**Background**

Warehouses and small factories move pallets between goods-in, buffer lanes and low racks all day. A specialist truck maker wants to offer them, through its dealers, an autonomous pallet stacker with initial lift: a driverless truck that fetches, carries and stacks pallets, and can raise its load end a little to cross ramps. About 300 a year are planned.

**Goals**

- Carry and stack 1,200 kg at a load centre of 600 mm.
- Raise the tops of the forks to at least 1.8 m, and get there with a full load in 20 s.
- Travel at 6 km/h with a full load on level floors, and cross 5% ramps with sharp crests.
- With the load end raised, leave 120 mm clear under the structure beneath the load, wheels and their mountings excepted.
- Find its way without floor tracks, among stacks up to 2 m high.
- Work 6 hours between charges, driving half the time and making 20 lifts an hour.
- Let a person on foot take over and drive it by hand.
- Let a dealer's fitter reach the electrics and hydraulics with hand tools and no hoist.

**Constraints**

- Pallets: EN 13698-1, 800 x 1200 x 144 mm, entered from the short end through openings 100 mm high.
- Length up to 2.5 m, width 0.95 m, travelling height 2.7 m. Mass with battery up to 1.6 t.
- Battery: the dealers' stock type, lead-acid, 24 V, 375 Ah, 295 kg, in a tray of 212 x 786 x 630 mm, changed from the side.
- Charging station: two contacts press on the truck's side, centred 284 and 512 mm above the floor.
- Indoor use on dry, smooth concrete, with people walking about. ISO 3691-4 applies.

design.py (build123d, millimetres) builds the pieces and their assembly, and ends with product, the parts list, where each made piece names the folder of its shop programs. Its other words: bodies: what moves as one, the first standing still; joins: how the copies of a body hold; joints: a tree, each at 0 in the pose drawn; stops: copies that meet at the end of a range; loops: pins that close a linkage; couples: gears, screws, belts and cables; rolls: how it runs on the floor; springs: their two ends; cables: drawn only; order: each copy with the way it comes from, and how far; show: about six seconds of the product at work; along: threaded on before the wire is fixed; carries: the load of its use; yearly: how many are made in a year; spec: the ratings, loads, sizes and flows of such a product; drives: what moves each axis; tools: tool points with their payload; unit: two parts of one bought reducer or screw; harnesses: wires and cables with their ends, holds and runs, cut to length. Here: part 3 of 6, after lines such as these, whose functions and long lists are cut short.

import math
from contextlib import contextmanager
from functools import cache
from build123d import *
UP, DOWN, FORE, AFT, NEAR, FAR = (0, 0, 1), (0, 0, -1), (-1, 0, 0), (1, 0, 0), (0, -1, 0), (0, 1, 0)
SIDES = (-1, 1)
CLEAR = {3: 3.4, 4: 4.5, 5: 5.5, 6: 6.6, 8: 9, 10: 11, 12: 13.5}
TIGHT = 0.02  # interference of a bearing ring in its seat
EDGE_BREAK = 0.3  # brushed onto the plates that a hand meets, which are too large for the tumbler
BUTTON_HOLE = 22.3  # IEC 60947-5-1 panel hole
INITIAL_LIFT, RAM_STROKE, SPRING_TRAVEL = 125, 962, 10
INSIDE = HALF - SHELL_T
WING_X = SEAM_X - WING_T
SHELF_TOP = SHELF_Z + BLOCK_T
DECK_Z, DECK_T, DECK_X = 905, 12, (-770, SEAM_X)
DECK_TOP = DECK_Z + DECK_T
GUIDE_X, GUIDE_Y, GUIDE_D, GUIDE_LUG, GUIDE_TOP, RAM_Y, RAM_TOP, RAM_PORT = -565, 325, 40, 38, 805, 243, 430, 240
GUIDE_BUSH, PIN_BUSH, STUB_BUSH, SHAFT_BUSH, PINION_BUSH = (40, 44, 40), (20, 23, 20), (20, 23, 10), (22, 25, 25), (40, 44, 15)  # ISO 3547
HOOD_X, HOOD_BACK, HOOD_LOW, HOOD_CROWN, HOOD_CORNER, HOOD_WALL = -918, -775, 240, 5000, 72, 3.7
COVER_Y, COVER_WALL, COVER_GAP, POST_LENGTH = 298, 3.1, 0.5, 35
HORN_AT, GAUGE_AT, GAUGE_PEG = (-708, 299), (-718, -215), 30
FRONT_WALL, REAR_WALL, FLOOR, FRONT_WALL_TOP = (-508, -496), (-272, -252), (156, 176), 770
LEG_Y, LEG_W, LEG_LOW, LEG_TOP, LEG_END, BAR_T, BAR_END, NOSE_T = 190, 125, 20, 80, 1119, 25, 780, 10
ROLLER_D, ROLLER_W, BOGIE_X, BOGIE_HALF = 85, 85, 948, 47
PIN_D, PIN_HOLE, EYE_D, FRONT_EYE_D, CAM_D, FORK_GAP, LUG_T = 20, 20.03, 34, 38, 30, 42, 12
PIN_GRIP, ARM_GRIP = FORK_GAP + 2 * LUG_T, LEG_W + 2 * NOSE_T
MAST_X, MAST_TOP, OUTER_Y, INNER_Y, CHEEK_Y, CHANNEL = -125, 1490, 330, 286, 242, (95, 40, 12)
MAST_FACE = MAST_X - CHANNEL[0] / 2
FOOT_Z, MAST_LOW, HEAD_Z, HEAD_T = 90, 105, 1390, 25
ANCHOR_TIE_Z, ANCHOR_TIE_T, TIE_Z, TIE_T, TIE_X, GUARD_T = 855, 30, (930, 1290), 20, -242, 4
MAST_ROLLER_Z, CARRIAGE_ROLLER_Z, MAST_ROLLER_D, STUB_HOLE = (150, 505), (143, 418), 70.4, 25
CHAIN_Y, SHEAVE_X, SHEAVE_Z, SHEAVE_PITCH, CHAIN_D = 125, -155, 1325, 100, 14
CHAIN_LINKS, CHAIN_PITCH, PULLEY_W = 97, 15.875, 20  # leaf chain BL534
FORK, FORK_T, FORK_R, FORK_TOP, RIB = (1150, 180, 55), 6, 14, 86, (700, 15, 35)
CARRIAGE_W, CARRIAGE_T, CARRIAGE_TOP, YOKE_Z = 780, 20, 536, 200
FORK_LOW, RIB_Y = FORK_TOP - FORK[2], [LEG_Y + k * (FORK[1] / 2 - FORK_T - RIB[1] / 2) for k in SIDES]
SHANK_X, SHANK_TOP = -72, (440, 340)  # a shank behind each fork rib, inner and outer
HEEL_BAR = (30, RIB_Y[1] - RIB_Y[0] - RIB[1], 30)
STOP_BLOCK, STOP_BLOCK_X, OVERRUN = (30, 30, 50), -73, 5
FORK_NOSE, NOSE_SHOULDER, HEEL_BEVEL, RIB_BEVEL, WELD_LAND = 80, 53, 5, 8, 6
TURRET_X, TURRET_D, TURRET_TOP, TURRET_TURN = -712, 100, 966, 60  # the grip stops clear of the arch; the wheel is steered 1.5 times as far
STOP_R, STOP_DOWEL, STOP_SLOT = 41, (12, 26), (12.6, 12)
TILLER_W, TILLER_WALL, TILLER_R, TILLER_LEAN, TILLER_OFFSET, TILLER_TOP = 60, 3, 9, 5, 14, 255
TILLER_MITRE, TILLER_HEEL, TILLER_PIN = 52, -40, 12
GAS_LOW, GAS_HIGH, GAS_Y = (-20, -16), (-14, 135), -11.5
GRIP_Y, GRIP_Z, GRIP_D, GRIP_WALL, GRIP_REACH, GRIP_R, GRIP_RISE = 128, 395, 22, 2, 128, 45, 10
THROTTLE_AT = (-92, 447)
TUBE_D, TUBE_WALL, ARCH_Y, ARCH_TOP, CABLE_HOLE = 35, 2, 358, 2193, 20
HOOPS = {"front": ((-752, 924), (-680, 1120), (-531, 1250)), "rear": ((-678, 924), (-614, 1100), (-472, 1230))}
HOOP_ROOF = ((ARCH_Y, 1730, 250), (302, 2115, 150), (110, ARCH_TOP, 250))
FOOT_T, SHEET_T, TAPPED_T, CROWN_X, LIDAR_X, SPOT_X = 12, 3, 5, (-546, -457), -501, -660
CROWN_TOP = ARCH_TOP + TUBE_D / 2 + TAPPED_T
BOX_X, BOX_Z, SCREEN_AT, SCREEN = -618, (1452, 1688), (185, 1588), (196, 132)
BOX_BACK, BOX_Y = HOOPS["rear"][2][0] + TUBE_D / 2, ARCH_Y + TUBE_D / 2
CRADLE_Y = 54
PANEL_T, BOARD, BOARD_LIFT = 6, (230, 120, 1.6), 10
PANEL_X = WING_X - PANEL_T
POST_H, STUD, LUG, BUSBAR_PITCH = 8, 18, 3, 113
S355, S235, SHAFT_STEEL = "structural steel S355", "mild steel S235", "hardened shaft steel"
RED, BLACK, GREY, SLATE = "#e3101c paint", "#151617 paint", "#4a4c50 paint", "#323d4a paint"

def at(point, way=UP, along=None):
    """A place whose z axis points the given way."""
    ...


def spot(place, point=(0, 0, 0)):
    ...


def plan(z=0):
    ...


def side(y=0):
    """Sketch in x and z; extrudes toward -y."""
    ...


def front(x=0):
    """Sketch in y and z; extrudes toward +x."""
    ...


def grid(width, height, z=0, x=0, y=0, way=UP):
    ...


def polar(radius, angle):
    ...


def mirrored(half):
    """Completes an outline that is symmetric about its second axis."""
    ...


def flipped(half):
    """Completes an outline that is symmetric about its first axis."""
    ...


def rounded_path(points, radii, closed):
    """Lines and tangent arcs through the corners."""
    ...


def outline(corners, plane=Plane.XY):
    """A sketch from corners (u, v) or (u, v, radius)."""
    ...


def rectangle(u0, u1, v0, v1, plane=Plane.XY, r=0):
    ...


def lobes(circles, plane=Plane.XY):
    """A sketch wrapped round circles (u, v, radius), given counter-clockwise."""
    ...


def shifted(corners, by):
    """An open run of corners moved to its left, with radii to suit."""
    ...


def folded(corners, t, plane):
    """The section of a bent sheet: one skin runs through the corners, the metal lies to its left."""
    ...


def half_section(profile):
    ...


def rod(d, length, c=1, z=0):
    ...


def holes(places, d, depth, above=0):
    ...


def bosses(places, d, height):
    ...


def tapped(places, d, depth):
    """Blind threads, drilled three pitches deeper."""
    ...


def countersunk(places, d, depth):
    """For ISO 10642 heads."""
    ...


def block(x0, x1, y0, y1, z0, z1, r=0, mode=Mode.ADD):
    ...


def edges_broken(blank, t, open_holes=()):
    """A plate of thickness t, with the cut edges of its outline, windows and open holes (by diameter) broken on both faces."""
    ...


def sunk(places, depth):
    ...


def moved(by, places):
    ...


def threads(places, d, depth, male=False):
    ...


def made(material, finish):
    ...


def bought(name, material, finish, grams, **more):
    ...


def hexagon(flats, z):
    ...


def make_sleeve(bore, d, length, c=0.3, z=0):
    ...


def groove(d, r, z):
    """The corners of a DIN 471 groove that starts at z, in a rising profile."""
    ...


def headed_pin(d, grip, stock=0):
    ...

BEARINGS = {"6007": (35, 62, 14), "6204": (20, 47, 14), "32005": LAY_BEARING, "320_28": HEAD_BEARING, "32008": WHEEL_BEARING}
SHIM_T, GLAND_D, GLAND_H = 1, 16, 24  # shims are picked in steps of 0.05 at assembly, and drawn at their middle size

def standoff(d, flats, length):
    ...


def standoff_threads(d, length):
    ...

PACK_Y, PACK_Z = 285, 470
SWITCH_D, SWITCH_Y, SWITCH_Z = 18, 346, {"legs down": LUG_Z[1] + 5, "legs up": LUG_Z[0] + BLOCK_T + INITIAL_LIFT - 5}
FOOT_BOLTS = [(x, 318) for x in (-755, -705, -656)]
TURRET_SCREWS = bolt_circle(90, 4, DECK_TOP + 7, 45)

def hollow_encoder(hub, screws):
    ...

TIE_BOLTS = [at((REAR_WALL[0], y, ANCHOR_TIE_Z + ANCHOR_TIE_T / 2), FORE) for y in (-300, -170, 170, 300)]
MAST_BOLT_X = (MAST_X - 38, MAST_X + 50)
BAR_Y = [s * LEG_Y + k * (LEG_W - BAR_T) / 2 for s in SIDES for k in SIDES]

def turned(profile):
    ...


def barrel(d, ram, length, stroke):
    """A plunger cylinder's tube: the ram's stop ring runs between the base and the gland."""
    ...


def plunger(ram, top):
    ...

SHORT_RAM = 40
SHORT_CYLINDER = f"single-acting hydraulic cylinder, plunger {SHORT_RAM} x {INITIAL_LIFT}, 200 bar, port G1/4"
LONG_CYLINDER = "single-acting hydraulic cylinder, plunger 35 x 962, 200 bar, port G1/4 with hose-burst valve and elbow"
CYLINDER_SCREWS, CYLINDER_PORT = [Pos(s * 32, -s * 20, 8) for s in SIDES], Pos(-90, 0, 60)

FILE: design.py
@bought(SHORT_CYLINDER, "steel", "chrome", 1450, threads=threads([Pos(0, 0, RAM_TOP - SHELF_TOP)], 12, 24))
def make_initial_lift_ram():
    return plunger(SHORT_RAM, RAM_TOP - SHELF_TOP)


@bought(LONG_CYLINDER, "steel", "black paint", 7900)
def make_main_lift_barrel():
    with BuildPart() as tube:
        revolve(half_section(barrel(52, 35, 1215, RAM_STROKE)))
        extrude(lobes([(32, -20, 9), (0, 0, 27), (-32, 20, 9), (0, 0, 27)]), 8)
        bosses([at((-22, 0, 38), FORE)], 19, 60)
        block(-101, -79, -11, 11, 27, 49, 3)
        bosses(sunk([CYLINDER_PORT], 11), 16, 11)
        holes(CYLINDER_SCREWS, CLEAR[8], 8)
    return tube.part


@bought(LONG_CYLINDER, "steel", "chrome", 9500, threads=threads([Pos(0, 0, HEAD_Z - MAST_LOW)], 12, 24))
def make_main_lift_ram():
    return plunger(35, HEAD_Z - MAST_LOW)


# ---------------------------------------------------------------- mast and carriage, drawn lowered

MAST_BOLTS = [Pos(x, y, MAST_LOW) for x in MAST_BOLT_X for y in BAR_Y]
CYLINDERS = grid(0, 2 * LEG_Y, MAST_LOW, MAST_X)
REAR_SCANNER, HEIGHT_ENCODER = Pos(-105, 0, MAST_LOW), Pos(-110, 80, MAST_LOW)
LOAD_SENSOR = at((-35, RIB[1] / 2 - RIB_Y[0], 100), FAR, UP)
REAR_SCANNER_SCREWS, SENSOR_SCREWS = grid(80, 90, 5), grid(72, 0, 5)
CHAIN_X = (SHEAVE_X - SHEAVE_PITCH / 2, SHEAVE_X + SHEAVE_PITCH / 2)
PULLEY_GRIP = PIN_GRIP + PULLEY_W + 1
PULLEY_Y = PULLEY_GRIP / 2 - CHAIN_Y  # the load sensor's cable runs beside the near chain
# That cable's fixed end is held by a sprung tube, which hangs on its circlip with new chains and rises as they stretch
TENSION_TUBE, TENSION_BORE, TENSION_SHOULDER, TENSION_FLANGE, TENSION_TRAVEL, GLAND_THREAD = 20, 14, 22.4, 27, 65, 10
TENSION_D, TENSION_WIRE, TENSION_COILS, TENSION_FREE, TENSION_FITTED = 26, 1.6, 15, 145, 105
TENSION_SEAT, TENSION_GROOVE = ANCHOR_TIE_Z - TENSION_FITTED, ANCHOR_TIE_Z + ANCHOR_TIE_T
TENSION_LOW, TENSION_HIGH = TENSION_SEAT - 14, TENSION_GROOVE + 5
INNER_LENGTH = HEAD_Z + HEAD_T - MAST_LOW


def channel(length):
    """Back on y = 0, open toward +y."""
    w, h, wall = CHANNEL
    with BuildPart() as profile:
        extrude(outline(mirrored([(w / 2, 0), (w / 2, h), (w / 2 - wall, h), (w / 2 - wall, wall)])), length)
        chamfer(profile.edges().filter_by(Plane.XY), EDGE_BREAK)  # the sawn ends
    return profile.part


@made(S355, BLACK)
def make_outer_channel():
    return channel(MAST_TOP - MAST_LOW)


@made(S355, BLACK)
def make_inner_channel():
    with BuildPart() as upright:
        add(channel(INNER_LENGTH))
        holes([at((0, 0, z - MAST_LOW), NEAR) for z in MAST_ROLLER_Z], STUB_HOLE, CHANNEL[2])
    return upright.part


def mast_foot_blank():
    with BuildPart() as foot:
        block(MAST_X - 58, MAST_X + 72, -OUTER_Y - 12, OUTER_Y + 12, FOOT_Z, MAST_LOW, 8)
        for y in (s * y for s in SIDES for y in RIB_Y):  # the fork shanks pass
            block(SHANK_X - 4, 0, y - RIB[1] / 2 - 4, y + RIB[1] / 2 + 4, FOOT_Z, MAST_LOW, 5, Mode.SUBTRACT)
        countersunk(MAST_BOLTS, 10, 20)
        holes([c * p for c in CYLINDERS for p in CYLINDER_SCREWS], 8, 30)
        holes(moved(REAR_SCANNER, REAR_SCANNER_SCREWS) + moved(HEIGHT_ENCODER, SENSOR_SCREWS), 5, 30)
    return foot.part


@made(S355, BLACK)
def make_mast_foot():
    return edges_broken(mast_foot_blank(), MAST_LOW - FOOT_Z)


def mast_tie(back, inner):
    """Bows out from the outer channels, so that the inner mast passes."""
    return outline(flipped([(inner, OUTER_Y - CHANNEL[1], 5), (MAST_FACE, OUTER_Y - CHANNEL[1]), (MAST_FACE, OUTER_Y), (back, OUTER_Y, 12)]))


def anchor_tie_blank():
    with BuildPart() as tie:
        extrude(mast_tie(REAR_WALL[1], MAST_FACE - 14), ANCHOR_TIE_T)
        holes(grid(0, 2 * CHAIN_Y, ANCHOR_TIE_T, CHAIN_X[0]), CLEAR[12], ANCHOR_TIE_T)
        holes([Pos(CHAIN_X[0], PULLEY_Y, ANCHOR_TIE_T)], TENSION_TUBE + 0.5, ANCHOR_TIE_T)
        tapped(moved(Pos(0, 0, -ANCHOR_TIE_Z), sunk(TIE_BOLTS, REAR_WALL[1] - REAR_WALL[0])), 12, 24)
    return tie.part


@made(S355, BLACK)
def make_anchor_tie():
    return edges_broken(anchor_tie_blank(), ANCHOR_TIE_T)


GUARD_SCREW_Y, GUARD_HOLE = (-270, 0, 270), 8


def guard_tie_blank():
    with BuildPart() as tie:
        extrude(mast_tie(TIE_X, TIE_X + 22), TIE_T)
        tapped([at((TIE_X, y, TIE_T / 2), FORE) for y in GUARD_SCREW_Y], 6, 14)
    return tie.part


@made(S355, BLACK)
def make_guard_tie():
    return edges_broken(guard_tie_blank(), TIE_T)


GUARD_SCREWS = [at((TIE_X - GUARD_T, y, z + TIE_T / 2), FORE) for y in GUARD_SCREW_Y for z in TIE_Z]


@made("PC", "clear")
def make_mast_guard():
    with BuildPart() as guard:
        extrude(rectangle(-305, 305, TIE_Z[0] - 10, TIE_Z[1] + 35, front(TIE_X - GUARD_T), 15), GUARD_T)
        holes(GUARD_SCREWS, GUARD_HOLE, GUARD_T)
    return guard.part


INNER_TIE = (10, 2 * INNER_Y - 6, 70)


@made(S355, BLACK)
def make_inner_tie():
    with BuildPart() as tie:
        Box(*INNER_TIE)
    return tie.part

def mast_head_blank():
    """A bar across the front of the inner channels, with a tongue that the carriage's cheeks pass at full lift."""
    tongue = CHEEK_Y - CARRIAGE_T - 4
    with BuildPart() as head:
        extrude(outline(flipped([(MAST_X + 55, tongue, 6), (MAST_FACE, tongue, 8), (MAST_FACE, INNER_Y), (MAST_FACE - 40, INNER_Y, 6)]), plan(HEAD_Z)), HEAD_T)
        holes(grid(0, 2 * LEG_Y, HEAD_Z + HEAD_T, MAST_X), CLEAR[12], HEAD_T)
    return head.part


@made(S355, BLACK)
def make_mast_head():
    return edges_broken(mast_head_blank(), HEAD_T)


@made(S355, BLACK)
def make_sheave_lug():
    with BuildPart() as lug:
        extrude(outline(mirrored([(24, -24, 22), (24, HEAD_Z - SHEAVE_Z)]), side()), LUG_T / 2, both=True)
        holes([at((0, LUG_T / 2, 0), FAR)], PIN_D, LUG_T)
    return lug.part


SHEAVE_TREAD = (SHEAVE_PITCH - CHAIN_D) / 2 - 0.5
SHEAVE = flipped([(PIN_BUSH[1] / 2, -20.5, 0.5), (52, -20.5, 1), (52, -11), (SHEAVE_TREAD, -11)])
PULLEY = flipped([(PIN_D / 2 + 0.1, -PULLEY_W / 2, 0.5), (SHEAVE_PITCH / 2 + 11, -PULLEY_W / 2, 1), (SHEAVE_PITCH / 2 + 11, -5), (SHEAVE_PITCH / 2 - 2.5, -5)])  # its rims run 4 under the head, and keep the cable in
PULLEY_PIN = headed_pin(PIN_D, PULLEY_GRIP)
STUB_R, STUB_SEAT, STUB_END, PAD_SEAT = (30 + TIGHT) / 2, (3, 22), 26.5, (20, 12)
PAD_FACE = OUTER_Y - INNER_Y - CHANNEL[2] - 0.2
ROLLER_STUB = [(0, -CHANNEL[2]), (STUB_HOLE / 2 - 0.05, -CHANNEL[2], 3), (STUB_HOLE / 2 - 0.05, 0), (20, 0), (20, STUB_SEAT[0]), (STUB_R, STUB_SEAT[0]), *groove(30, STUB_R, STUB_SEAT[1]), (STUB_R, STUB_END, 0.8), (0, STUB_END)]
THRUST_PAD = [(0, STUB_END - 10), (PAD_SEAT[0] / 2 + 0.04, STUB_END - 10, 1), (PAD_SEAT[0] / 2 + 0.04, STUB_END + SHIM_T), (14, STUB_END + SHIM_T), (14, PAD_FACE, 1), (0, PAD_FACE)]
MAST_ROLLER = "sealed mast roller bearing 30 x 70.4 x 26, static 45 kN"


@made("steel C45", "blackened steel")
def make_chain_sheave():
    return turned(SHEAVE)


@made("acetal (POM)", "black plastic")
def make_cable_pulley():
    return turned(PULLEY)


TENSION_R, TENSION_STOP = TENSION_TUBE / 2, ANCHOR_TIE_Z - TENSION_TRAVEL
TENSIONER = [(TENSION_BORE / 2, TENSION_LOW, 0.5), (TENSION_FLANGE / 2, TENSION_LOW, 0.5), (TENSION_FLANGE / 2, TENSION_SEAT), (TENSION_SHOULDER / 2, TENSION_SEAT), (TENSION_SHOULDER / 2, TENSION_STOP), (TENSION_R, TENSION_STOP)]
TENSIONER += [*groove(TENSION_TUBE, TENSION_R, TENSION_GROOVE), (TENSION_R, TENSION_HIGH, 0.5), (TENSION_BORE / 2, TENSION_HIGH, 1)]


@made(S235, "zinc steel")
def make_tensioner_tube():
    with BuildPart() as tube:
        revolve(half_section(TENSIONER))
        tapped([at((0, 0, TENSION_LOW), DOWN)], GLAND_D, GLAND_THREAD)
    return tube.part


@made("spring steel", "blackened steel")
def make_tensioner_spring():
    """Keeps 12 to 31 N on the cable."""
    with BuildPart() as spring:
        bosses([Pos()], TENSION_D, TENSION_FITTED)  # the room that the coils take
        Hole(TENSION_D / 2 - TENSION_WIRE)
    return spring.part


@made("alloy steel 42CrMo4", "blackened steel")
def make_pulley_pin():
    return turned(PULLEY_PIN)


@made(S355, BLACK)
def make_roller_stub():
    with BuildPart() as stub:
        revolve(half_section(ROLLER_STUB))
        holes([Pos(0, 0, STUB_END)], *PAD_SEAT)
    return stub.part


@made("acetal (POM)", "white plastic")
def make_thrust_pad():
    """Slides on the channel's web and takes the side load; the shims under its head take up the weldments' tolerance."""
    return turned(THRUST_PAD)


@bought(MAST_ROLLER, "bearing steel 100Cr6", "ground steel", 140)
def make_mast_roller_inner():
    low, high = STUB_SEAT
    return turned([(15, low, 0.8), (21, low), (21, 11), (25, 11), (25, 20), (21, 20), (21, high), (15, high)])


@bought(MAST_ROLLER, "bearing steel 100Cr6", "ground steel", 440)
def make_mast_roller():
    return turned([(21.05, 4), (MAST_ROLLER_D / 2, 4, 0.5), (MAST_ROLLER_D / 2, 30, 0.5), (24, 30), (21.05, 23), (21.05, 20.05), (25.05, 20.05), (25.05, 10.95), (21.05, 10.95)])


ANCHOR_TOP, ANCHOR_PIN, ANCHOR_THREAD = 45, 36, 105
ANCHOR_SEATS = (ANCHOR_TIE_Z + ANCHOR_TIE_T, YOKE_Z + CARRIAGE_T)
# With a new chain both anchors stand this far off their seats, so that the nuts can take up 4% of stretch
ANCHOR_RISE = round((sum(SHEAVE_Z - ANCHOR_PIN - z for z in ANCHOR_SEATS) + math.pi * SHEAVE_PITCH / 2 - CHAIN_LINKS * CHAIN_PITCH) / 2, 1)


@bought("leaf chain anchor bolt M12 for BL534", "alloy steel 42CrMo4", "zinc steel", 200, threads=threads([Pos()], 12, ANCHOR_THREAD, True))
def make_chain_anchor():
    with BuildPart() as anchor:
        block(-9, 9, -11, 11, 0, ANCHOR_TOP, 2)
        revolve(half_section([(0, -ANCHOR_THREAD), (6, -ANCHOR_THREAD, 1), (6, 0), (0, 0)]))
        bosses([at((0, -13, ANCHOR_PIN), FAR)], 6, 26)
    return anchor.part


def carriage_plate_blank():
    leg, gate, low, under = LEG_W / 2 + 4, 90, FORK_LOW - WELD_LAND, FORK_TOP - FORK_T
    with BuildPart() as plate:
        foot = [(gate, YOKE_Z - 8, 15), (gate, low), (LEG_Y - leg, low), (LEG_Y - leg, under, 4), (LEG_Y + leg, under, 4), (LEG_Y + leg, low)]
        extrude(outline(mirrored([*foot, (CARRIAGE_W / 2, low, 20), (CARRIAGE_W / 2, 345, 40), (270, 345, 20), (270, CARRIAGE_TOP, 30)]), front(-CARRIAGE_T)), CARRIAGE_T)
        extrude(rectangle(-gate, gate, 270, CARRIAGE_TOP - 60, front(-CARRIAGE_T), 30), CARRIAGE_T, mode=Mode.SUBTRACT)
    return plate.part


@made(S355, BLACK)
def make_carriage_plate():
    return edges_broken(carriage_plate_blank(), CARRIAGE_T)


def fork_shank(top):
    """Stands behind the carriage plate in line with a fork rib, and carries the heel's moment up to the cheeks."""
    with BuildPart() as shank:
        extrude(outline([(-CARRIAGE_T, FORK_LOW), (-CARRIAGE_T, top), (-CARRIAGE_T - 15, top, 5), (SHANK_X, YOKE_Z + 40, 60), (SHANK_X, FORK_LOW, 25)], side()), RIB[1] / 2, both=True)
    return shank.part


@made(S355, BLACK)
def make_inner_shank():
    with BuildPart() as shank:
        add(fork_shank(SHANK_TOP[0]))
        holes(moved(Pos(0, RIB_Y[0], 0) * LOAD_SENSOR, SENSOR_SCREWS), 5, 30)
    return shank.part


@made(S355, BLACK)
def make_outer_shank():
    return fork_shank(SHANK_TOP[1])


@made(S355, BLACK)
def make_heel_bar():
    """Bridges the leg between two shanks, and spreads the pull of the fork's top."""
    with BuildPart() as bar:
        Box(*HEEL_BAR)
    return bar.part


@made(S355, BLACK)
def make_carriage_cheek():
    low, high = (z + s * 27 for s, z in zip(SIDES, CARRIAGE_ROLLER_Z))
    with BuildPart() as cheek:
        extrude(outline([(MAST_X - 35, low, 15), (-CARRIAGE_T, low), (-CARRIAGE_T, high), (MAST_X - 35, high, 15)], side()), CARRIAGE_T / 2, both=True)
        holes([at((MAST_X, CARRIAGE_T / 2, z), FAR) for z in CARRIAGE_ROLLER_Z], STUB_HOLE, CARRIAGE_T)
    return cheek.part


@made(S355, BLACK)
def make_stop_block():
    """The carriage's upper end stop after ISO 3691-1: it meets the mast head while the rollers are still in the channels."""
    with BuildPart() as stop:
        Box(*STOP_BLOCK)
    return stop.part


@made(S355, BLACK)
def make_chain_yoke():
    with BuildPart() as yoke:
        extrude(outline(flipped([(-CARRIAGE_T, CHEEK_Y - CARRIAGE_T), (-88, CHEEK_Y - CARRIAGE_T), (-88, 155, 10), (CHAIN_X[1] - 25, 150, 10)])), CARRIAGE_T)
        holes(grid(0, 2 * CHAIN_Y, CARRIAGE_T, CHAIN_X[1]), CLEAR[12], CARRIAGE_T)
        holes([Pos(CHAIN_X[1], PULLEY_Y, CARRIAGE_T)], GLAND_D, CARRIAGE_T)
        for y in (s * RIB_Y[0] for s in SIDES):
            block(SHANK_X, 0, y - RIB[1] / 2 - 0.5, y + RIB[1] / 2 + 0.5, 0, CARRIAGE_T, mode=Mode.SUBTRACT)
    return yoke.part


def fork_channel():
    half = FORK[1] / 2
    with BuildPart() as fork:
        extrude(folded(mirrored([(half, FORK_LOW), (half, FORK_TOP, FORK_R + FORK_T)]), FORK_T, front()), FORK[0] - FORK_NOSE)
        block(BOGIE_X - 95, BOGIE_X + 95, -46, 46, FORK_LOW, FORK_TOP, 8, Mode.SUBTRACT)  # clears the load rollers
    return fork.part


@made(S355, BLACK)
def make_fork():
    """The top is bevelled at the heel and welded right through; its root gets a sealing run from below, which is ground flush."""
    with BuildPart() as fork:
        add(edges_broken(fork_channel(), FORK_T))
        extrude(outline([(0, FORK_TOP - HEEL_BEVEL), (2 * HEEL_BEVEL, FORK_TOP + HEEL_BEVEL), (0, FORK_TOP + HEEL_BEVEL)], side()), FORK[1], both=True, mode=Mode.SUBTRACT)
    return fork.part


@made(S355, BLACK)
def make_fork_rib():
    """Drawn lying flat; bevelled at the heel, where the leg leaves no room for a fillet weld."""
    with BuildPart() as rib:
        Box(RIB[0], RIB[2], RIB[1])
        chamfer(rib.faces().sort_by(Axis.X)[0].edges().sort_by(Axis.Z)[-1], RIB_BEVEL)
    return rib.part


def nose_section(x, half, low, high, r):
    return outline(mirrored([(half, low, 2), (half, high, r)]), front(x))


def nose_form():
    with BuildPart() as form:
        loft([nose_section(0, FORK[1] / 2, FORK_LOW, FORK_TOP, FORK_R + FORK_T), nose_section(NOSE_SHOULDER + 3, 57, 48, FORK_TOP - 1.2, 14), nose_section(FORK_NOSE, 30, 62, 78, 8)], ruled=True)
    return form.part


def nose_hollow():
    with BuildPart() as hollow:
        loft([nose_section(0, FORK[1] / 2 - FORK_T, FORK_LOW - 8, FORK_TOP - FORK_T, FORK_R), nose_section(NOSE_SHOULDER, 49, FORK_LOW, FORK_TOP - FORK_T - 1, 8)])
    return hollow.part


@made("cast steel", BLACK)
def make_fork_nose():
    """Closes the fork and leads it into the pallet from both sides and from below; hollow over the leg's tip."""
    with BuildPart() as nose:
        add(nose_form())
        add(nose_hollow(), mode=Mode.SUBTRACT)
    return nose.part


@bought("compact safety laser scanner, 24 V 4 W, two OSSD outputs, field sets switched over a safe serial link", "aluminium", "#e8c21a plastic", 670)
def make_rear_scanner():
    with BuildPart() as scanner:
        block(-48, 48, -53, 53, 0, 5, 6)
        block(-45, 40, -38, 38, 5, 45, 12)
        revolve(half_section([(0, 45), (30, 45), (38, 74), (38, 80, 2), (0, 80)]))
        holes(REAR_SCANNER_SCREWS, CLEAR[5], 5)
    return scanner.part


def foot_sensor(width, height):
    with BuildPart() as sensor:
        block(-43, 43, -width / 2, width / 2, 0, 5, 4)
        block(-29, 29, -width / 2, width / 2, 5, height, 4)
        holes(SENSOR_SCREWS, CLEAR[5], 5)
    return sensor.part


@bought("two-channel draw-wire safety encoder 2.3 m, absolute, CANopen Safety, 24 V", "aluminium", "aluminium", 450)
def make_height_encoder():
    with BuildPart() as encoder:
        add(foot_sensor(44, 66))
        bosses([Pos(0, 0, 66)], 12, 10)
    return encoder.part


@bought("photoelectric load sensor with background suppression, 24 V", "ABS", "#1f5fa8 plastic", 110)
def make_load_sensor():
    """Rides on the carriage, and sees the pallet's middle block or cross board once it is home at the heel."""
    with BuildPart() as sensor:
        add(foot_sensor(22, 70))
        bosses([at((0, 11, 58), FAR)], 14, 1)
    return sensor.part


@bought("Euro pallet EN 13698-1", "pine", "pine", 24000, prop=True)
def make_pallet():
    runners = ((-400, -300), (-72.5, 72.5), (300, 400))
    with BuildPart() as pallet:
        for y0, y1 in runners:
            block(0, 1200, y0, y1, 0, 22)
        for x in (0, 527.5, 1055):
            for y0, y1 in runners:
                block(x, x + 145, y0, y1, 22, 100)
            block(x, x + 145, -400, 400, 100, 122)
        for y0, y1 in ((-400, -255), (-214, -114), (-72.5, 72.5), (114, 214), (255, 400)):
            block(0, 1200, y0, y1, 122, 144)
    return pallet.part


CARTON_H = 159


@bought("layer of 16 cartons, 1200 x 800", "card", "white paint", 60000, prop=True)
def make_carton_layer():
    with BuildPart() as carton:
        block(-149, 149, -99, 99, 0, CARTON_H)
        chamfer(carton.edges(), 3)
    with BuildPart() as layer:
        block(-590, 590, -390, 390, 8, CARTON_H - 8)
        with GridLocations(300, 200, 4, 4):
            add(carton.part)
    return layer.part


# ---------------------------------------------------------------- tiller

HEEL = Vector(TILLER_W / 2 - TILLER_OFFSET, 0, TILLER_HEEL)  # the arm's rear edge is its upright stop, its front edge the lower one
TOE = HEEL + Vector(-TILLER_W, 0, TILLER_W * math.tan(math.radians(TILLER_MITRE)))
PIVOT_RISE = -HEEL.rotate(Axis.Y, -TILLER_LEAN).Z
TILLER_TILT = round(math.degrees(math.atan2(TOE.Z, -TOE.X) + math.asin(PIVOT_RISE / TOE.length)) - TILLER_LEAN - 0.05, 1)
PIVOT = Pos(TURRET_X + TILLER_OFFSET, 0, TURRET_TOP + PIVOT_RISE)
TILLER = PIVOT * Rot(0, -TILLER_LEAN, 0)
GAS_FOOT, GAS_HEAD = Vector(spot(PIVOT, (GAS_LOW[0], GAS_Y, GAS_LOW[1]))), Vector(spot(TILLER, (GAS_HIGH[0], GAS_Y, GAS_HIGH[1])))
GAS_LENGTH = (GAS_HEAD - GAS_FOOT).length
TURRET_LOW, TURRET_HIGH, TURRET_SPIGOT, TURRET_FLANGE, RACE_W = 881, 943, 37, 54, BEARINGS["6007"][2]
SPINDLE_R, TURRET_SEAT = (BEARINGS["6007"][0] + 0.01) / 2, (BEARINGS["6007"][1] - TIGHT) / 2  # seats k5 and N7
TURRET_HOUSING = [
    (TURRET_SEAT, TURRET_LOW, 0.5), (TURRET_SPIGOT, TURRET_LOW, 1), (TURRET_SPIGOT, DECK_TOP), (TURRET_FLANGE, DECK_TOP), (TURRET_FLANGE, TURRET_HIGH, 0.5),
    (TURRET_SEAT, TURRET_HIGH, 0.5), (TURRET_SEAT, TURRET_HIGH - RACE_W), (28, TURRET_HIGH - RACE_W), (28, TURRET_LOW + RACE_W), (TURRET_SEAT, TURRET_LOW + RACE_W),
]
SPINDLE_LOW, SENSOR_POST, SENSOR_SPAN = 846, 35, 92
TURRET_SPINDLE = [(7, SPINDLE_LOW, 1), (SPINDLE_R, SPINDLE_LOW, 1), *groove(35, SPINDLE_R, TURRET_LOW - 1.6), (SPINDLE_R, TURRET_HIGH), (21, TURRET_HIGH), (21, TURRET_HIGH + 1), (TURRET_D / 2, TURRET_HIGH + 1), (TURRET_D / 2, TURRET_TOP, 3), (7, TURRET_TOP, 1)]
STOP_PIN = Pos(STOP_R, 0, TURRET_HIGH - STOP_SLOT[1] + 2)
STOP_ARC = TURRET_TURN - math.degrees((STOP_SLOT[0] - STOP_DOWEL[0]) / 2 / STOP_R)
SENSOR_POSTS = grid(0, SENSOR_SPAN, DECK_Z, TURRET_X, way=DOWN)
# A sprung plug rubs on the spindle's flange with 145 N, and holds the turn with 1.6 N m
DRAG, DRAG_BORE, DRAG_FITTED = Pos(-44, 0, DECK_TOP), 12, 17
DRAG_D, DRAG_WIRE, DRAG_COILS, DRAG_FREE = 11.5, 1.8, 4, 22
FRICTION_PLUG = rod(DRAG_BORE - 0.1, TURRET_HIGH + 1 - DECK_TOP - DRAG_FITTED, 0.5)
# The arm's switch sees the cam between these tilts, and the truck brakes above and below them
DRIVE_ZONE, ZONE_EYE, ZONE_CAM_R, ZONE_CAM_Y = (24, 64), (-17, 25), 36, 17
ZONE_SWITCH, ZONE_SCREWS = (12, 8, 49), [at((ZONE_EYE[0], TILLER_W / 2, z), FAR) for z in (48, 62)]
ZONE_WAY = (-29, 16)
YOKE_SCREWS = [at((-TILLER_OFFSET, s * TILLER_W / 2, TILLER_TOP - 24), (0, s, 0)) for s in SIDES]
YOKE_THREADS = sunk(YOKE_SCREWS, TILLER_WALL + 0.2)
YOKE_X, YOKE_WALL = (-TILLER_OFFSET - 32, -TILLER_OFFSET + 30), 8
POD_SCREWS = [at((YOKE_X[0], s * 18, 368), AFT) for s in SIDES]
SPOT_FACE = (13, 2)  # under the heads of these screws: diameter, depth
POD_SEATS = sunk(POD_SCREWS, SPOT_FACE[1] - YOKE_WALL)
POD_LEAD, POD_SOCKET = at((YOKE_X[0], 0, 372), AFT), at((YOKE_X[0], ZONE_WAY[1], 350), AFT)
GRIP = Pos(0, 0, GRIP_Z) * Rot(0, GRIP_RISE, 0)
GRIP_SEAT = 36
GRIP_SOCKETS = [GRIP * at((-GRIP_SEAT, s * GRIP_Y, 0), FORE) for s in SIDES]
GRIP_PINS = [at((-16, s * (GRIP_Y + 18), 0), (0, -s, 0)) for s in SIDES]


@made("aluminium 6061-T6", "aluminium")
def make_turret_housing():
    with BuildPart() as housing:
        revolve(half_section(TURRET_HOUSING))
        with BuildSketch(plan(TURRET_HIGH)):
            SlotArc(Edge.make_three_point_arc(*[polar(STOP_R, k * STOP_ARC) for k in (-1, 0, 1)]), STOP_SLOT[0])
        extrude(amount=-STOP_SLOT[1], mode=Mode.SUBTRACT)
        holes(TURRET_SCREWS, CLEAR[6], 8)
        holes(TURRET_SCREWS, 11, 0, 30)
        holes([DRAG], DRAG_BORE, 0, 30)
    return housing.part


@made(S355, RED)
def make_turret_spindle():
    with BuildPart() as spindle:
        revolve(half_section(TURRET_SPINDLE))
        holes([STOP_PIN], STOP_DOWEL[0], 0, STOP_DOWEL[1] + 1)
    return spindle.part


@made("brass C360", "brass")
def make_friction_plug():
    return turned(FRICTION_PLUG)


@made("spring steel", "blackened steel")
def make_friction_spring():
    with BuildPart() as spring:
        bosses([Pos()], DRAG_D, DRAG_FITTED)  # the room that the coils take
        Hole(DRAG_D / 2 - DRAG_WIRE)
    return spring.part


@made(S235, RED)
def make_zone_cam():
    start, finish = (math.degrees(math.atan2(*ZONE_EYE[::-1])) + TILLER_LEAN + tilt for tilt in DRIVE_ZONE)
    first, last = polar(ZONE_CAM_R, start), polar(ZONE_CAM_R, finish)
    with BuildPart() as cam:
        with BuildSketch(side(ZONE_CAM_Y)):
            with BuildLine():
                Polyline(last, (-11, last[1]), (-11, -PIVOT_RISE), (1, -PIVOT_RISE), (1, -14), (-9, 0), polar(20, start), first)
                ThreePointArc(first, polar(ZONE_CAM_R, (start + finish) / 2), last)
            make_face()
        extrude(amount=SHEET_T)
    return cam.part


@bought("flat inductive proximity switch 49 x 12 x 8, side face, 4 mm, PNP, 24 V", "PBT-GF30", "black plastic", 15, threads=threads(sunk(ZONE_SCREWS, TILLER_WALL), 4, ZONE_SWITCH[1]))
def make_zone_switch():
    (x, z), (width, t, length), wall = ZONE_EYE, ZONE_SWITCH, TILLER_W / 2 - TILLER_WALL
    with BuildPart() as switch:
        block(x - width / 2, x + width / 2, wall - t, wall, z - width / 2, z - width / 2 + length, 1)
        holes(ZONE_SCREWS, 4, TILLER_WALL + t)
    return switch.part


@made(S355, RED)
def make_turret_cheek():
    with BuildPart() as cheek:
        extrude(outline([(-40, -PIVOT_RISE), (12, -PIVOT_RISE), (22, 24, 22), (-40, 24, 30)], side()), 4, both=True)
        holes([at((0, 4, 0), FAR)], TILLER_PIN, 8)
        holes([at((GAS_LOW[0], 4, GAS_LOW[1]), FAR)], 15, 8)  # for the gas spring's screw
    return cheek.part


@made(S355, RED)
def make_gas_spring_lug():
    with BuildPart() as lug:
        extrude(outline(mirrored([(9, -PIVOT_RISE - GAS_LOW[1]), (9, 9, 8)]), side()), 8)
        holes([at((0, 0, 0), FAR)], 6, 8)
    return lug.part


@made(S235, RED)
def make_tiller_arm():
    with BuildPart() as arm:
        with BuildSketch(plan(TILLER_HEEL)):
            with Locations((-TILLER_OFFSET, 0)):
                RectangleRounded(TILLER_W, TILLER_W, TILLER_R)
                RectangleRounded(TILLER_W - 2 * TILLER_WALL, TILLER_W - 2 * TILLER_WALL, TILLER_R - TILLER_WALL, mode=Mode.SUBTRACT)
        extrude(amount=TILLER_TOP - TILLER_HEEL)
        split(bisect_by=Plane(HEEL, z_dir=Vector(UP).rotate(Axis.Y, TILLER_MITRE)))
        holes([at((0, TILLER_W / 2, 0), FAR)], TILLER_PIN + 0.03, TILLER_W)
        holes([at((GAS_HIGH[0], TILLER_W / 2, GAS_HIGH[1]), FAR)], 8.1, TILLER_W)
        holes(YOKE_SCREWS, CLEAR[6], TILLER_WALL)
        holes(ZONE_SCREWS, CLEAR[4], TILLER_WALL)
    return arm.part


@bought("clevis pin 12 x 82 with circlip groove", "steel", "zinc steel", 78)
def make_tiller_pin():
    return turned(headed_pin(TILLER_PIN, TILLER_W + 17))


@bought("clevis pin 8 x 64, class 10.9, with circlip groove", "alloy steel 42CrMo4", "zinc steel", 28)
def make_gas_spring_pin():
    return turned(headed_pin(8, TILLER_W))


SPACERS = {"Short spacer": 12, "Long spacer": 35}  # they place the gas spring's eye on its pin


@bought("round spacer M8 x 12, bore 8.2, outside 12, nylon", "PA6", "white plastic", 1)
def make_short_spacer():
    return make_sleeve(8.2, 12, SPACERS["Short spacer"])


@bought("round spacer M8 x 35, bore 8.2, outside 12, nylon", "PA6", "white plastic", 2)
def make_long_spacer():
    return make_sleeve(8.2, 12, SPACERS["Long spacer"])


@bought("shoulder screw 8 x 6, M6, 12.9", "steel", "blackened steel", 9, threads=threads([Pos()], 6, 8, True))
def make_shoulder_screw():
    with BuildPart() as screw:
        revolve(half_section([(0, -8), (3, -8, 0.5), (3, 0), (3.99, 0), (3.99, 6.4), (6.5, 6.4), (6.5, 11.9, 0.5), (0, 11.9)]))
        extrude(hexagon(4, 8.5), 4, mode=Mode.SUBTRACT)
    return screw.part


GAS_SPRING = "gas spring with short welded eyes 10/22, stroke 40, length 153, 1000 N"


@bought(GAS_SPRING, "steel", "chrome", 55)
def make_gas_spring_rod():
    with BuildPart() as strut:
        bosses([at((0, -3, 0), FAR)], 15, 6)
        revolve(half_section([(0, 5), (2.9, 5), (2.9, 12), (5, 14), (5, 70), (9.4, 70), (9.4, 78), (0, 78)]))
        holes([at((0, 3, 0), FAR)], 8.1, 6)
    return strut.part


@bought(GAS_SPRING, "steel", "black paint", 105)
def make_gas_spring_tube():
    with BuildPart() as strut:
        bosses([at((0, -3, 0), FAR)], 15, 6)
        revolve(half_section([(5.05, -95), (11, -95), (11, -14, 2), (2.9, -12), (2.9, -5), (0, -5), (0, -35), (9.45, -35), (9.45, -83), (5.05, -83)]))
        holes([at((0, 3, 0), FAR)], 8.1, 6)
    return strut.part


HORNS = [(34, 285, 40), (GRIP_Y + 20, 345, 60), (GRIP_Y + 20, 424, 18), (GRIP_Y - 20, 424, 18), (GRIP_Y - 20, 368, 22)]
CROTCH, YOKE_TOP, YOKE_LOW, YOKE_ROOM, HORN_FRONT = (38, 325), 398, TILLER_TOP - 50, 280, YOKE_X[0] + 15
YOKE_SPIGOT = Pos(-TILLER_OFFSET, 0, YOKE_LOW) * RectangleRounded(*[TILLER_W - 2 * TILLER_WALL - 0.4] * 2, TILLER_R - TILLER_WALL)
YOKE_COVER_SCREWS = [at((YOKE_X[1] + SHEET_T, s * y, z), AFT) for y, z in ((22, 267), (GRIP_Y, 366)) for s in SIDES]


def yoke_casting(stock=0):
    """A solid stem with two horns, parted at its back."""
    back, depth, (y, z) = front(YOKE_X[1]), YOKE_X[1] - YOKE_X[0], CROTCH
    stem = mirrored([(34, YOKE_LOW - stock, 10), (34, 300, 40), (y, z - 8, 40), (y, YOKE_TOP, 16)])
    with BuildPart() as yoke:
        for corners, amount in ((stem, depth), (mirrored([(20, 278, 12), *HORNS[1:], (20, 314, 12)]), YOKE_X[1] - HORN_FRONT)):
            with BuildPart():
                form = extrude(outline(corners, back), -amount, taper=1.5)
                fillet(form.faces().sort_by(Axis.X)[0].edges(), 7)
    return yoke.part


def yoke_room():
    with BuildPart() as room:
        extrude(rectangle(YOKE_WALL - 36, 36 - YOKE_WALL, YOKE_ROOM, YOKE_TOP - YOKE_WALL, front(YOKE_X[1]), 8), YOKE_X[0] + YOKE_WALL - YOKE_X[1], taper=1)
        fillet(room.faces().sort_by(Axis.X)[0].edges(), 2)
    return room.part


@made("aluminium A356", RED)
def make_tiller_yoke():
    with BuildPart() as yoke:
        add(yoke_casting())
        add(yoke_room(), mode=Mode.SUBTRACT)
        split(bisect_by=plan(TILLER_TOP))
        extrude(YOKE_SPIGOT, TILLER_TOP - YOKE_LOW)
        chamfer(yoke.faces().sort_by(Axis.Z)[0].edges(), 1)
        holes([Pos(-TILLER_OFFSET, 0, YOKE_LOW)], 22, 0, YOKE_ROOM - YOKE_LOW + 5)  # cable way
        holes([Pos(*ZONE_WAY, YOKE_LOW)], 8, 0, YOKE_ROOM - YOKE_LOW + 5)
        holes([POD_LEAD], 12, 0, YOKE_WALL + 1)
        holes([POD_SOCKET], 14, 0, YOKE_WALL + 1)
        tapped(YOKE_THREADS, 6, 11)
        holes(POD_SCREWS, CLEAR[6], 0, YOKE_WALL)
        holes(sunk(POD_SCREWS, -YOKE_WALL), *SPOT_FACE)
        holes(GRIP_SOCKETS, GRIP_D + 0.5, GRIP_SEAT + 7.5)
        holes(moved(GRIP, GRIP_PINS), 5, 3, 39)
        tapped(sunk(YOKE_COVER_SCREWS, SHEET_T), 4, 8)
    return yoke.part


@made("aluminium 5052-H32", RED)
def make_yoke_cover():
    with BuildPart() as cover:
        extrude(outline(mirrored([(34, TILLER_TOP, 3), (*HORNS[0][:2], 3), *HORNS[1:], (*CROTCH, 3), (CROTCH[0], YOKE_TOP, 16)]), front(YOKE_X[1])), SHEET_T)
        holes(YOKE_COVER_SCREWS, CLEAR[4], SHEET_T)
    return cover.part


@bought("strain-relief grommet 22 x 14 for 5 mm cable", "rubber EPDM", "black rubber", 6)
def make_tiller_grommet():
    return make_sleeve(5.2, 22, 14)


def tube_along(points, radii, d, wall):
    with BuildPart() as tube:
        with BuildSketch(Plane(points[0], z_dir=points[1] - points[0])):
            Circle(d / 2)
            Circle(d / 2 - wall, mode=Mode.SUBTRACT)
        sweep(path=rounded_path(points, radii, False))
    return tube.part


GRIP_PATH = [Vector(x, y) for x, y in flipped([(0, GRIP_Y), (-GRIP_REACH, GRIP_Y)])], (0, GRIP_R, GRIP_R, 0)


@made(S235, BLACK)
def make_tiller_grip():
    with BuildPart() as grip:
        add(tube_along(*GRIP_PATH, GRIP_D, GRIP_WALL))
        holes(GRIP_PINS, 5, 0, 36)
    return grip.part


TILLER_HEAD = "tiller control head with Hall throttle, lift and horn buttons on CAN, wired belly switch and a socket for the zone switch, 24 V"


@bought(TILLER_HEAD, "PA6", "#e8323a plastic", 520, threads=threads(POD_SCREWS, 6, 12))
def make_control_head():
    with BuildPart() as head:
        extrude(outline([(YOKE_X[0], 340), (YOKE_X[0], 405), (-80, 470, 40), (-156, 478, 14), (-156, 436, 14), (-114, 436, 10), (-98, 388, 30)], side()), 42, both=True)
        chamfer([e for f in head.faces().filter_by(Axis.Y) for e in f.edges()], 6)
        holes(POD_SCREWS, 6, 12)
        holes([at((THROTTLE_AT[0], 42, THROTTLE_AT[1]), FAR)], 10, 84)
    return head.part


@bought(TILLER_HEAD, "PA6", "black plastic", 80)
def make_throttle():
    with BuildPart() as throttle:
        bosses([at((THROTTLE_AT[0], -43, THROTTLE_AT[1]), FAR)], 10, 86)
        for y in (88, -43):
            extrude(lobes([(*THROTTLE_AT, 18), (THROTTLE_AT[0] + 30, THROTTLE_AT[1] - 4, 7)], side(y)), 45)
    return throttle.part


TILLER_SENSOR = "hollow-shaft angle sensor, two channels, CAN, 24 V, bore 35 with clamp ring"


@bought(TILLER_SENSOR, "aluminium", "black plastic", 140)
def make_tiller_sensor():
    return hollow_encoder(22.5, SENSOR_SPAN)


@bought(TILLER_SENSOR, "steel", "steel", 50)
def make_tiller_sensor_hub():
    return make_sleeve(2 * SPINDLE_R, 45, 14, z=3)


@bought("male-female hexagon standoff M4 x 35 + 8", "steel", "zinc steel", 11, threads=standoff_threads(4, SENSOR_POST))
def make_sensor_post():
    return standoff(4, 7, SENSOR_POST)


# ---------------------------------------------------------------- arch

LIDAR = Pos(LIDAR_X, 0, CROWN_TOP)
LIDAR_SCREWS = grid(108, 100, 5)
CURTAIN = at((-522, 0, 2052), (-0.6, 0, 0.8), FAR)  # it scans square to its axis, and meets the floor over 2 m ahead of the nose
CAMERA = at((-436, 0, 1992), (0.8, 0, -0.6), FAR)
CURTAIN_SCREWS = [at((s * CRADLE_Y, v, 0), (s, 0, 0)) for s in SIDES for v in (-25, 25)]
CAMERA_SCREWS = [at((s * CRADLE_Y, 0, v), (s, 0, 0)) for s in SIDES for v in (-10, 10)]
BOX_SCREWS = [at((-530, y, z), way) for z, way in zip(BOX_Z, (DOWN, UP)) for y in (-250, 250)]
SCREEN_PLACE, SCREEN_SCREWS = at((BOX_X, *SCREEN_AT), FORE), grid(SCREEN[0] - 12, SCREEN[1] - 12, 4)
BUTTONS = [at((BOX_X, y, 1497), FORE) for y in (155, 205)]
STOPS = [at((-577, s * (BOX_Y + SHEET_T), 1502), (0, s, 0)) for s in SIDES]
LAMPS = [at((-570, s * (BOX_Y + SHEET_T), 1620), (0, s, 0)) for s in SIDES]
ANTENNA, ANTENNA_STEM = Pos(-488, 40, BOX_Z[1] - SHEET_T), 22


def hoop_path(which):
    (x0, z0), (x1, z1), (x, z2) = HOOPS[which]
    half = [(x0, ARCH_Y, z0, 0), (x1, ARCH_Y, z1, 250), (x, ARCH_Y, z2, 150), *[(x, *corner) for corner in HOOP_ROOF]]
    corners = flipped(half)
    return [Vector(c[:3]) for c in corners], [c[3] for c in corners]


def hoop_hole(which, s, where):
    """A cable hole on the inner side of a hoop: low or high in the housing, or under the roof."""
    x = HOOPS[which][2][0]
    if where != "roof":
        return at((x, s * (ARCH_Y - TUBE_D / 2), {"low": 1500, "high": 1640}[where]), (0, -s, 0))
    a, b = (Vector(x, s * y, z) for y, z, _ in HOOP_ROOF[1:])
    way = Vector(0, -s * (b - a).Z, -abs((b - a).Y)).normalized()
    return at(a + (b - a) * 0.59 + way * (TUBE_D / 2), way)


HOOP_HOLES = {"front": ((-1, "low"), (1, "high"), (1, "roof")), "rear": ((-1, "low"), (-1, "high"), (-1, "roof"), (1, "high"), (1, "roof"))}


def hoop(which):
    with BuildPart() as tube:
        add(tube_along(*hoop_path(which), TUBE_D, TUBE_WALL))
        holes([hoop_hole(which, *h) for h in HOOP_HOLES[which]], CABLE_HOLE, TUBE_D / 2, 1)
    return tube.part


@made(S235, BLACK)
def make_front_hoop():
    return hoop("front")


@made(S235, BLACK)
def make_rear_hoop():
    return hoop("rear")


@bought("edge grommet for a 20 mm hole, bore 18", "rubber EPDM", "black rubber", 1)
def make_hoop_grommet():
    with BuildPart() as grommet:
        for d, low, high in ((CABLE_HOLE, -TUBE_WALL, 1), (CABLE_HOLE + 5, 0, 1)):
            with BuildPart():
                add(make_sleeve(CABLE_HOLE - 2, d, 20, z=-15))
                add(at((0, -20, -TUBE_D / 2), FAR) * make_sleeve(TUBE_D + 2 * low, TUBE_D + 2 * high, 40), mode=Mode.INTERSECT)
    return grommet.part


@made(S235, BLACK)
def make_arch_foot():
    """Ends at the seam, so that nothing of the chassis stands over the rising battery bay."""
    with BuildPart() as foot:
        extrude(rectangle(HOOD_BACK + 1, DECK_X[1], COVER_Y + 2, INSIDE - 1, r=4), FOOT_T / 2, both=True)
        for k, ((x, _), _, _) in enumerate(HOOPS.values()):  # the front hoop's slot is open ahead
            block(x - (20 if k else 50), x + 21, ARCH_Y - TUBE_D / 2, ARCH_Y + TUBE_D / 2, -FOOT_T, FOOT_T, TUBE_D / 2 - 2, Mode.SUBTRACT)
        holes([Pos(x, y, FOOT_T / 2) for x, y in FOOT_BOLTS], CLEAR[10], FOOT_T)
    return foot.part

def crown_blank():
    (y0, z0, _), (y1, z1, _), _ = HOOP_ROOF
    skirt = (y1 + (y0 - y1) * 0.35, z1 + (z0 - z1) * 0.35)
    with BuildPart() as crown:
        extrude(folded(shifted(mirrored([skirt, *HOOP_ROOF[1:]]), -TUBE_D / 2 - TAPPED_T), TAPPED_T, front(CROWN_X[0])), CROWN_X[1] - CROWN_X[0])
        extrude(outline(flipped([(LIDAR_X + 63, 57, 5), (LIDAR_X - 63, 57, 5), (SPOT_X - 20, 20, 15)]), plan(CROWN_TOP - TAPPED_T)), TAPPED_T)
        holes([Pos(SPOT_X, 0, CROWN_TOP)], CLEAR[8], TAPPED_T)
        holes(moved(LIDAR, LIDAR_SCREWS), 5, 10)
    return crown.part


@made(S235, "#2b2d31 paint")
def make_crown():
    return edges_broken(crown_blank(), TAPPED_T)


@made(S235, BLACK)
def make_sensor_cheek():
    with BuildPart() as cheek:
        top = ARCH_TOP - 3
        extrude(outline([(-556, top), (-556, 2025, 20), (-432, 1955, 12), (-400, 1992, 12), (-448, 2050, 30), (-448, top)], side()), SHEET_T / 2, both=True)
        holes([at((hoop[2][0], SHEET_T, ARCH_TOP), FAR) for hoop in HOOPS.values()], TUBE_D, 2 * SHEET_T)
        holes(moved(CURTAIN, CURTAIN_SCREWS[:2]) + moved(CAMERA, CAMERA_SCREWS[:2]), CLEAR[5], 2 * CRADLE_Y)
    return cheek.part


def housing_side_blank():
    with BuildPart() as plate:
        edge = [(BOX_X, BOX_Z[0], 25), (-556, BOX_Z[0], 20), (-545, 1370, 8), (BOX_BACK + TAPPED_T, 1370, 8), (BOX_BACK + TAPPED_T, 1712, 8), (-545, 1712, 8), (-556, BOX_Z[1], 10), (BOX_X, BOX_Z[1], 25)]
        extrude(outline(edge, side()), SHEET_T / 2, both=True)
        holes([at((p.position.X, SHEET_T, p.position.Z), FAR) for p in (STOPS[0], LAMPS[0])], BUTTON_HOLE, 2 * SHEET_T)
    return plate.part


@made(S235, BLACK)
def make_housing_side():
    return edges_broken(housing_side_blank(), SHEET_T)


def housing_tray_blank():
    low, high, back = BOX_Z[0] + SHEET_T, BOX_Z[1] - SHEET_T, BOX_BACK + TAPPED_T
    with BuildPart() as tray:
        extrude(folded([(-545, low), (back, low, 11), (back, high, 11), (-545, high)], TAPPED_T, side()), ARCH_Y - TUBE_D / 2, both=True)
        block(BOX_BACK, back, -BOX_Y, BOX_Y, low + 14, high - 14)
        holes([p for name in ARCH_UNITS for p in moved(unit_place(name), unit_screws(name))], 5, 10)
        holes(sunk(BOX_SCREWS, SHEET_T), 5, TAPPED_T)
        holes([ANTENNA], BUTTON_HOLE, TAPPED_T)
    return tray.part


@made(S235, BLACK)
def make_housing_tray():
    return edges_broken(housing_tray_blank(), TAPPED_T)


@made(S235, BLACK)
def make_housing_filler():
    """Closes the housing between the hoops."""
    with BuildPart() as filler:
        block(HOOPS["front"][2][0] + TUBE_D / 2 + 0.2, HOOPS["rear"][2][0] - TUBE_D / 2 - 0.2, -TUBE_D / 2, TUBE_D / 2, 0, TAPPED_T)
    return filler.part


def housing_cover_blank():
    with BuildPart() as cover:
        extrude(folded([(-515, BOX_Z[1]), (BOX_X, BOX_Z[1], 27), (BOX_X, BOX_Z[0], 27), (-515, BOX_Z[0])], SHEET_T, side()), BOX_Y - 1, both=True)
        for s in SIDES:
            block(-553, -500, s * 336, s * 400, 1400, 1700, 5, Mode.SUBTRACT)
        extrude(rectangle(11 - SCREEN[0] / 2, SCREEN[0] / 2 - 11, 11 - SCREEN[1] / 2, SCREEN[1] / 2 - 11, Plane(SCREEN_PLACE), 4), -SHEET_T, mode=Mode.SUBTRACT)
        holes(moved(SCREEN_PLACE, SCREEN_SCREWS), CLEAR[4], 10)
        holes(BUTTONS, BUTTON_HOLE, SHEET_T)
        holes(BOX_SCREWS, CLEAR[5], SHEET_T)
    return cover.part


@made("aluminium 5052-H32", GREY)
def make_housing_cover():
    return edges_broken(housing_cover_blank(), SHEET_T)


LIDAR_NAME = "navigation lidar, 360 degrees, 30 m, Ethernet, 24 V 10 W"


@bought(LIDAR_NAME, "aluminium", "black plastic", 1100)
def make_lidar():
    with BuildPart() as lidar:
        extrude(outline(mirrored([(38, -53), (56, -35), (56, 35), (38, 53)])), 120)
        fillet(lidar.faces().sort_by(Axis.Z)[-1].edges(), 8)
        block(-60, 60, -56, 56, 0, 5, 5)
        holes(LIDAR_SCREWS, CLEAR[5], 5)
    return lidar.part


@bought(LIDAR_NAME, "PC", "#8f1230 plastic", 150)
def make_lidar_head():
    return turned([(0, 120), (34, 120), (34, 188), (36, 188), (36, 196, 2), (0, 196)])


SPOT_NAME, SPOT_LAMP = "blue LED floor spot, 24 V 8 W", at((0, 0, 68), (-1, 0, -0.25), FAR)


@bought(SPOT_NAME, "aluminium", "black paint", 480, threads=threads([at((0, 0, 0), DOWN)], 8, 15))
def make_blue_spot():
    with BuildPart() as lamp:
        add(SPOT_LAMP * turned([(0, -48), (36, -48, 10), (47, -10), (47, 42, 3), (0, 42)]))
        bosses([Pos()], 28, 26)
        holes([at((0, 0, 0), DOWN)], 8, 15)
    return lamp.part


@bought(SPOT_NAME, "PC", "#1d4fc4 plastic", 40)
def make_blue_spot_lens():
    with BuildPart() as lens:
        revolve(outline([(0, 42), (37, 42), (24, 54, 25), (0, 54)], Plane.XZ))
    return lens.part


@bought("safety laser scanner for the curtain, 24 V 6 W, two OSSD outputs, field sets switched over a safe serial link", "aluminium", "black plastic", 1200, threads=threads(CURTAIN_SCREWS, 5, 9))
def make_curtain_scanner():
    with BuildPart() as scanner:
        block(-CRADLE_Y, CRADLE_Y, -52, 52, -42, 42, 12)
        revolve(half_section([(0, 42), (42, 42), (51, 82), (51, 92, 3), (0, 92)]))
        holes(CURTAIN_SCREWS, 5, 9)
    return scanner.part


@bought("3D time-of-flight camera, Ethernet, 24 V 8 W", "aluminium", "black plastic", 400, threads=threads(CAMERA_SCREWS, 5, 9))
def make_camera():
    with BuildPart() as camera:
        block(-CRADLE_Y, CRADLE_Y, -20, 20, -22, 24, 5)
        bosses(grid(56, 0, 24), 26, 3)
        holes(CAMERA_SCREWS, 5, 9)
    return camera.part


SCREEN_NAME = "7-inch touchscreen panel, Ethernet, 24 V 7 W"


@bought(SCREEN_NAME, "aluminium", "black plastic", 650)
def make_touchscreen():
    w, h = SCREEN[0] / 2, SCREEN[1] / 2
    with BuildPart() as screen:
        block(-w, w, -h, h, 0, 4, 6)
        block(12 - w, w - 12, 12 - h, h - 12, -22, 0, 4)
        block(-78, 78, -46, 46, 2, 4, mode=Mode.SUBTRACT)
        holes(SCREEN_SCREWS, CLEAR[4], 4)
    return screen.part


@bought(SCREEN_NAME, "glass", "#5d6660 plastic", 70)
def make_screen_glass():
    with BuildPart() as glass:
        block(-78, 78, -46, 46, 2, 3.5)
    return glass.part


PANEL_THREAD = threads([Pos()], 22, 14, True)
STOP_NAME = "emergency stop button 22 mm, 40 mm head, twist release, 2 NC, with yellow collar"


def panel_device(face, depth=36):
    """A 22 mm device: the face stands on z = 0, the threaded barrel and contacts lie behind."""
    return turned([(0, -depth), (9.5, -depth, 1), (9.5, -14), (11, -14), (11, 0), *face])


@bought(STOP_NAME, "PA6", "#f2b90f plastic", 60, threads=PANEL_THREAD)
def make_stop_button():
    return panel_device([(36, 0), (36, 4), (30, 12), (24, 12), (22, 5), (0, 5)], 44)


@bought(STOP_NAME, "PA6", "#e0401a plastic", 12)
def make_stop_button_head():
    return turned([(0, 5), (10, 5), (10, 13), (20, 13), (20, 24, 4), (0, 24)])


@bought("white LED signal lamp 55 mm, 22 mm mount, 24 V 2 W", "PC", "#fff6d8 plastic", 50, threads=PANEL_THREAD)
def make_signal_lamp():
    return panel_device([(28, 0), (28, 6), (23, 11), (12, 14), (0, 14)])


@bought("dual-band WLAN puck antenna 48 x 18, 2.4 and 5 GHz, 22 mm mount, IP67, with coax lead and SMA plug", "ABS", "black plastic", 60, threads=PANEL_THREAD)
def make_antenna():
    return panel_device([(24, 0), (24, 8), (21, 18, 3), (0, 18)], ANTENNA_STEM)


@bought("lit push button 22 mm, 1 NO, 24 V", "PA6", "#c9ccd0 plastic", 30, threads=PANEL_THREAD)
def make_push_button():
    return panel_device([(14.5, 0), (14.5, 7, 1.5), (11, 7), (11, 9), (0, 9)], 30)


@bought("key switch 22 mm, 1 NO, 24 V 10 A, with Superseal socket", "zinc", "black plastic", 70, threads=PANEL_THREAD)
def make_key_switch():
    with BuildPart() as switch:
        add(panel_device([(15, 0), (15, 9, 2), (0, 9)]))
        block(-1.5, 1.5, -11, 11, 9, 28, 1)
    return switch.part


@bought("battery gauge and hour meter 80 mm, 22 mm mount, CAN, 24 V", "ABS", "#4d5650 plastic", 110, threads=PANEL_THREAD)
def make_battery_gauge():
    with BuildPart() as gauge:
        add(panel_device([(42, 0), (42, 6, 2), (36, 6), (35, 4), (0, 4)], 28))
        bosses([at((GAUGE_PEG, 0, 0), DOWN)], 5, 6)  # keeps it from turning
    return gauge.part


# ---------------------------------------------------------------- electrics and hydraulics

# Flange-mounted units, seen from the nose (u to the right, v up): middle, size, studs and sockets on the face.
PANEL_UNITS = {
    "Steering controller": ((272, 350), (110, 100, 40), {}, {"supply": (25, 22), "motor": (-25, 22), "hall": (-25, 1), "bus": (25, -20), "encoder": (-25, -20)}),
    "Traction controller": ((280, 518), (150, 190, 50), {"B+": (50, 62), "B-": (-50, 62), "U": (-50, 22), "V": (-50, -14), "W": (-50, -50)}, {"bus": (40, 0)}),
    "Fuse block": ((284, 715), (136, 100, 50), {"in": (0, 22), "traction": (46, -22), "pump": (-46, -22)}, {"steering": (0, -22)}),
    "Main contactor": ((262, 850), (90, 76, 50), {"in": (-22, 0), "out": (22, 0)}, {"coil": (0, -15)}),
    "Pump controller": ((-280, 810), (136, 140, 50), {"B+": (45, -38), "B-": (45, 0), "M+": (0, -38), "M-": (-45, -38)}, {"bus": (0, 32)}),
}
ARCH_UNITS = {
    "Converter": ((224, 1570), (80, 130, 36), {}, {"in": (0, -26), "safety": (0, -4), "computer": (0, 18), "switch": (0, 40)}),
    "Safety controller": ((93, 1570), (170, 150, 40), {}, {"supply": (60, 0), "trunk": (55, -40), "feedback": (5, -40), "near": (60, 40), "curtain": (10, 40), "far": (-50, 40), "link": (-55, 0), "buttons": (-50, -40), "spot": (0, 0)}),
    "Computer": ((-83, 1570), (170, 150, 45), {}, {"supply": (55, 40), "link": (55, 0), "switch": (-55, 0)}),
    "Radio switch": ((-219, 1570), (90, 140, 32), {}, {"supply": (24, 35), "antenna": (24, 12), "computer": (24, -10), "screen": (0, -42), "lidar": (-8, 35), "camera": (-8, 5)}),
}
UNITS = PANEL_UNITS | ARCH_UNITS
BOARD_PLACE = at((PANEL_X - BOARD_LIFT, 40, 785), FORE)
BOARD_SCREWS = grid(BOARD[0] - 12, BOARD[1] - 12, BOARD[2]) + grid(0, BOARD[1] - 12, BOARD[2])
CABLE_POSTS, POST_HEAD = [at((PANEL_X, y, 716), FORE) for y in (-62, 92)], 78
SOCKET, SOCKET_STUDS, SOCKET_SCREWS = at((WING_X, -127, 832), FORE), grid(0, 36, 64), grid(0, 84, PANEL_T)
LEG_SWITCHES = {name: at((PANEL_X, -SWITCH_Y, z), FORE) for name, z in SWITCH_Z.items()}
SWITCH_NOSE, SWITCH_TAIL = GUIDE_X - GUIDE_LUG - 4 - PANEL_X, 19
PACK = at((WING_X, PACK_Y, PACK_Z), FORE)
PACK_TIES = [at((s * 54, 46, z), FAR) for s in SIDES for z in (24, 128)]
PACK_STUDS = grid(44, 0, 134 + POST_H, y=150)
PACK_PORTS = {"mast": at((65, 22, 105), AFT), "near": at((65, -22, 105), AFT), "far": at((30, -22, 140))}


def unit_place(name):
    (u, z), *_ = UNITS[name]
    return at((PANEL_X if name in PANEL_UNITS else BOX_BACK, -u, z), FORE)
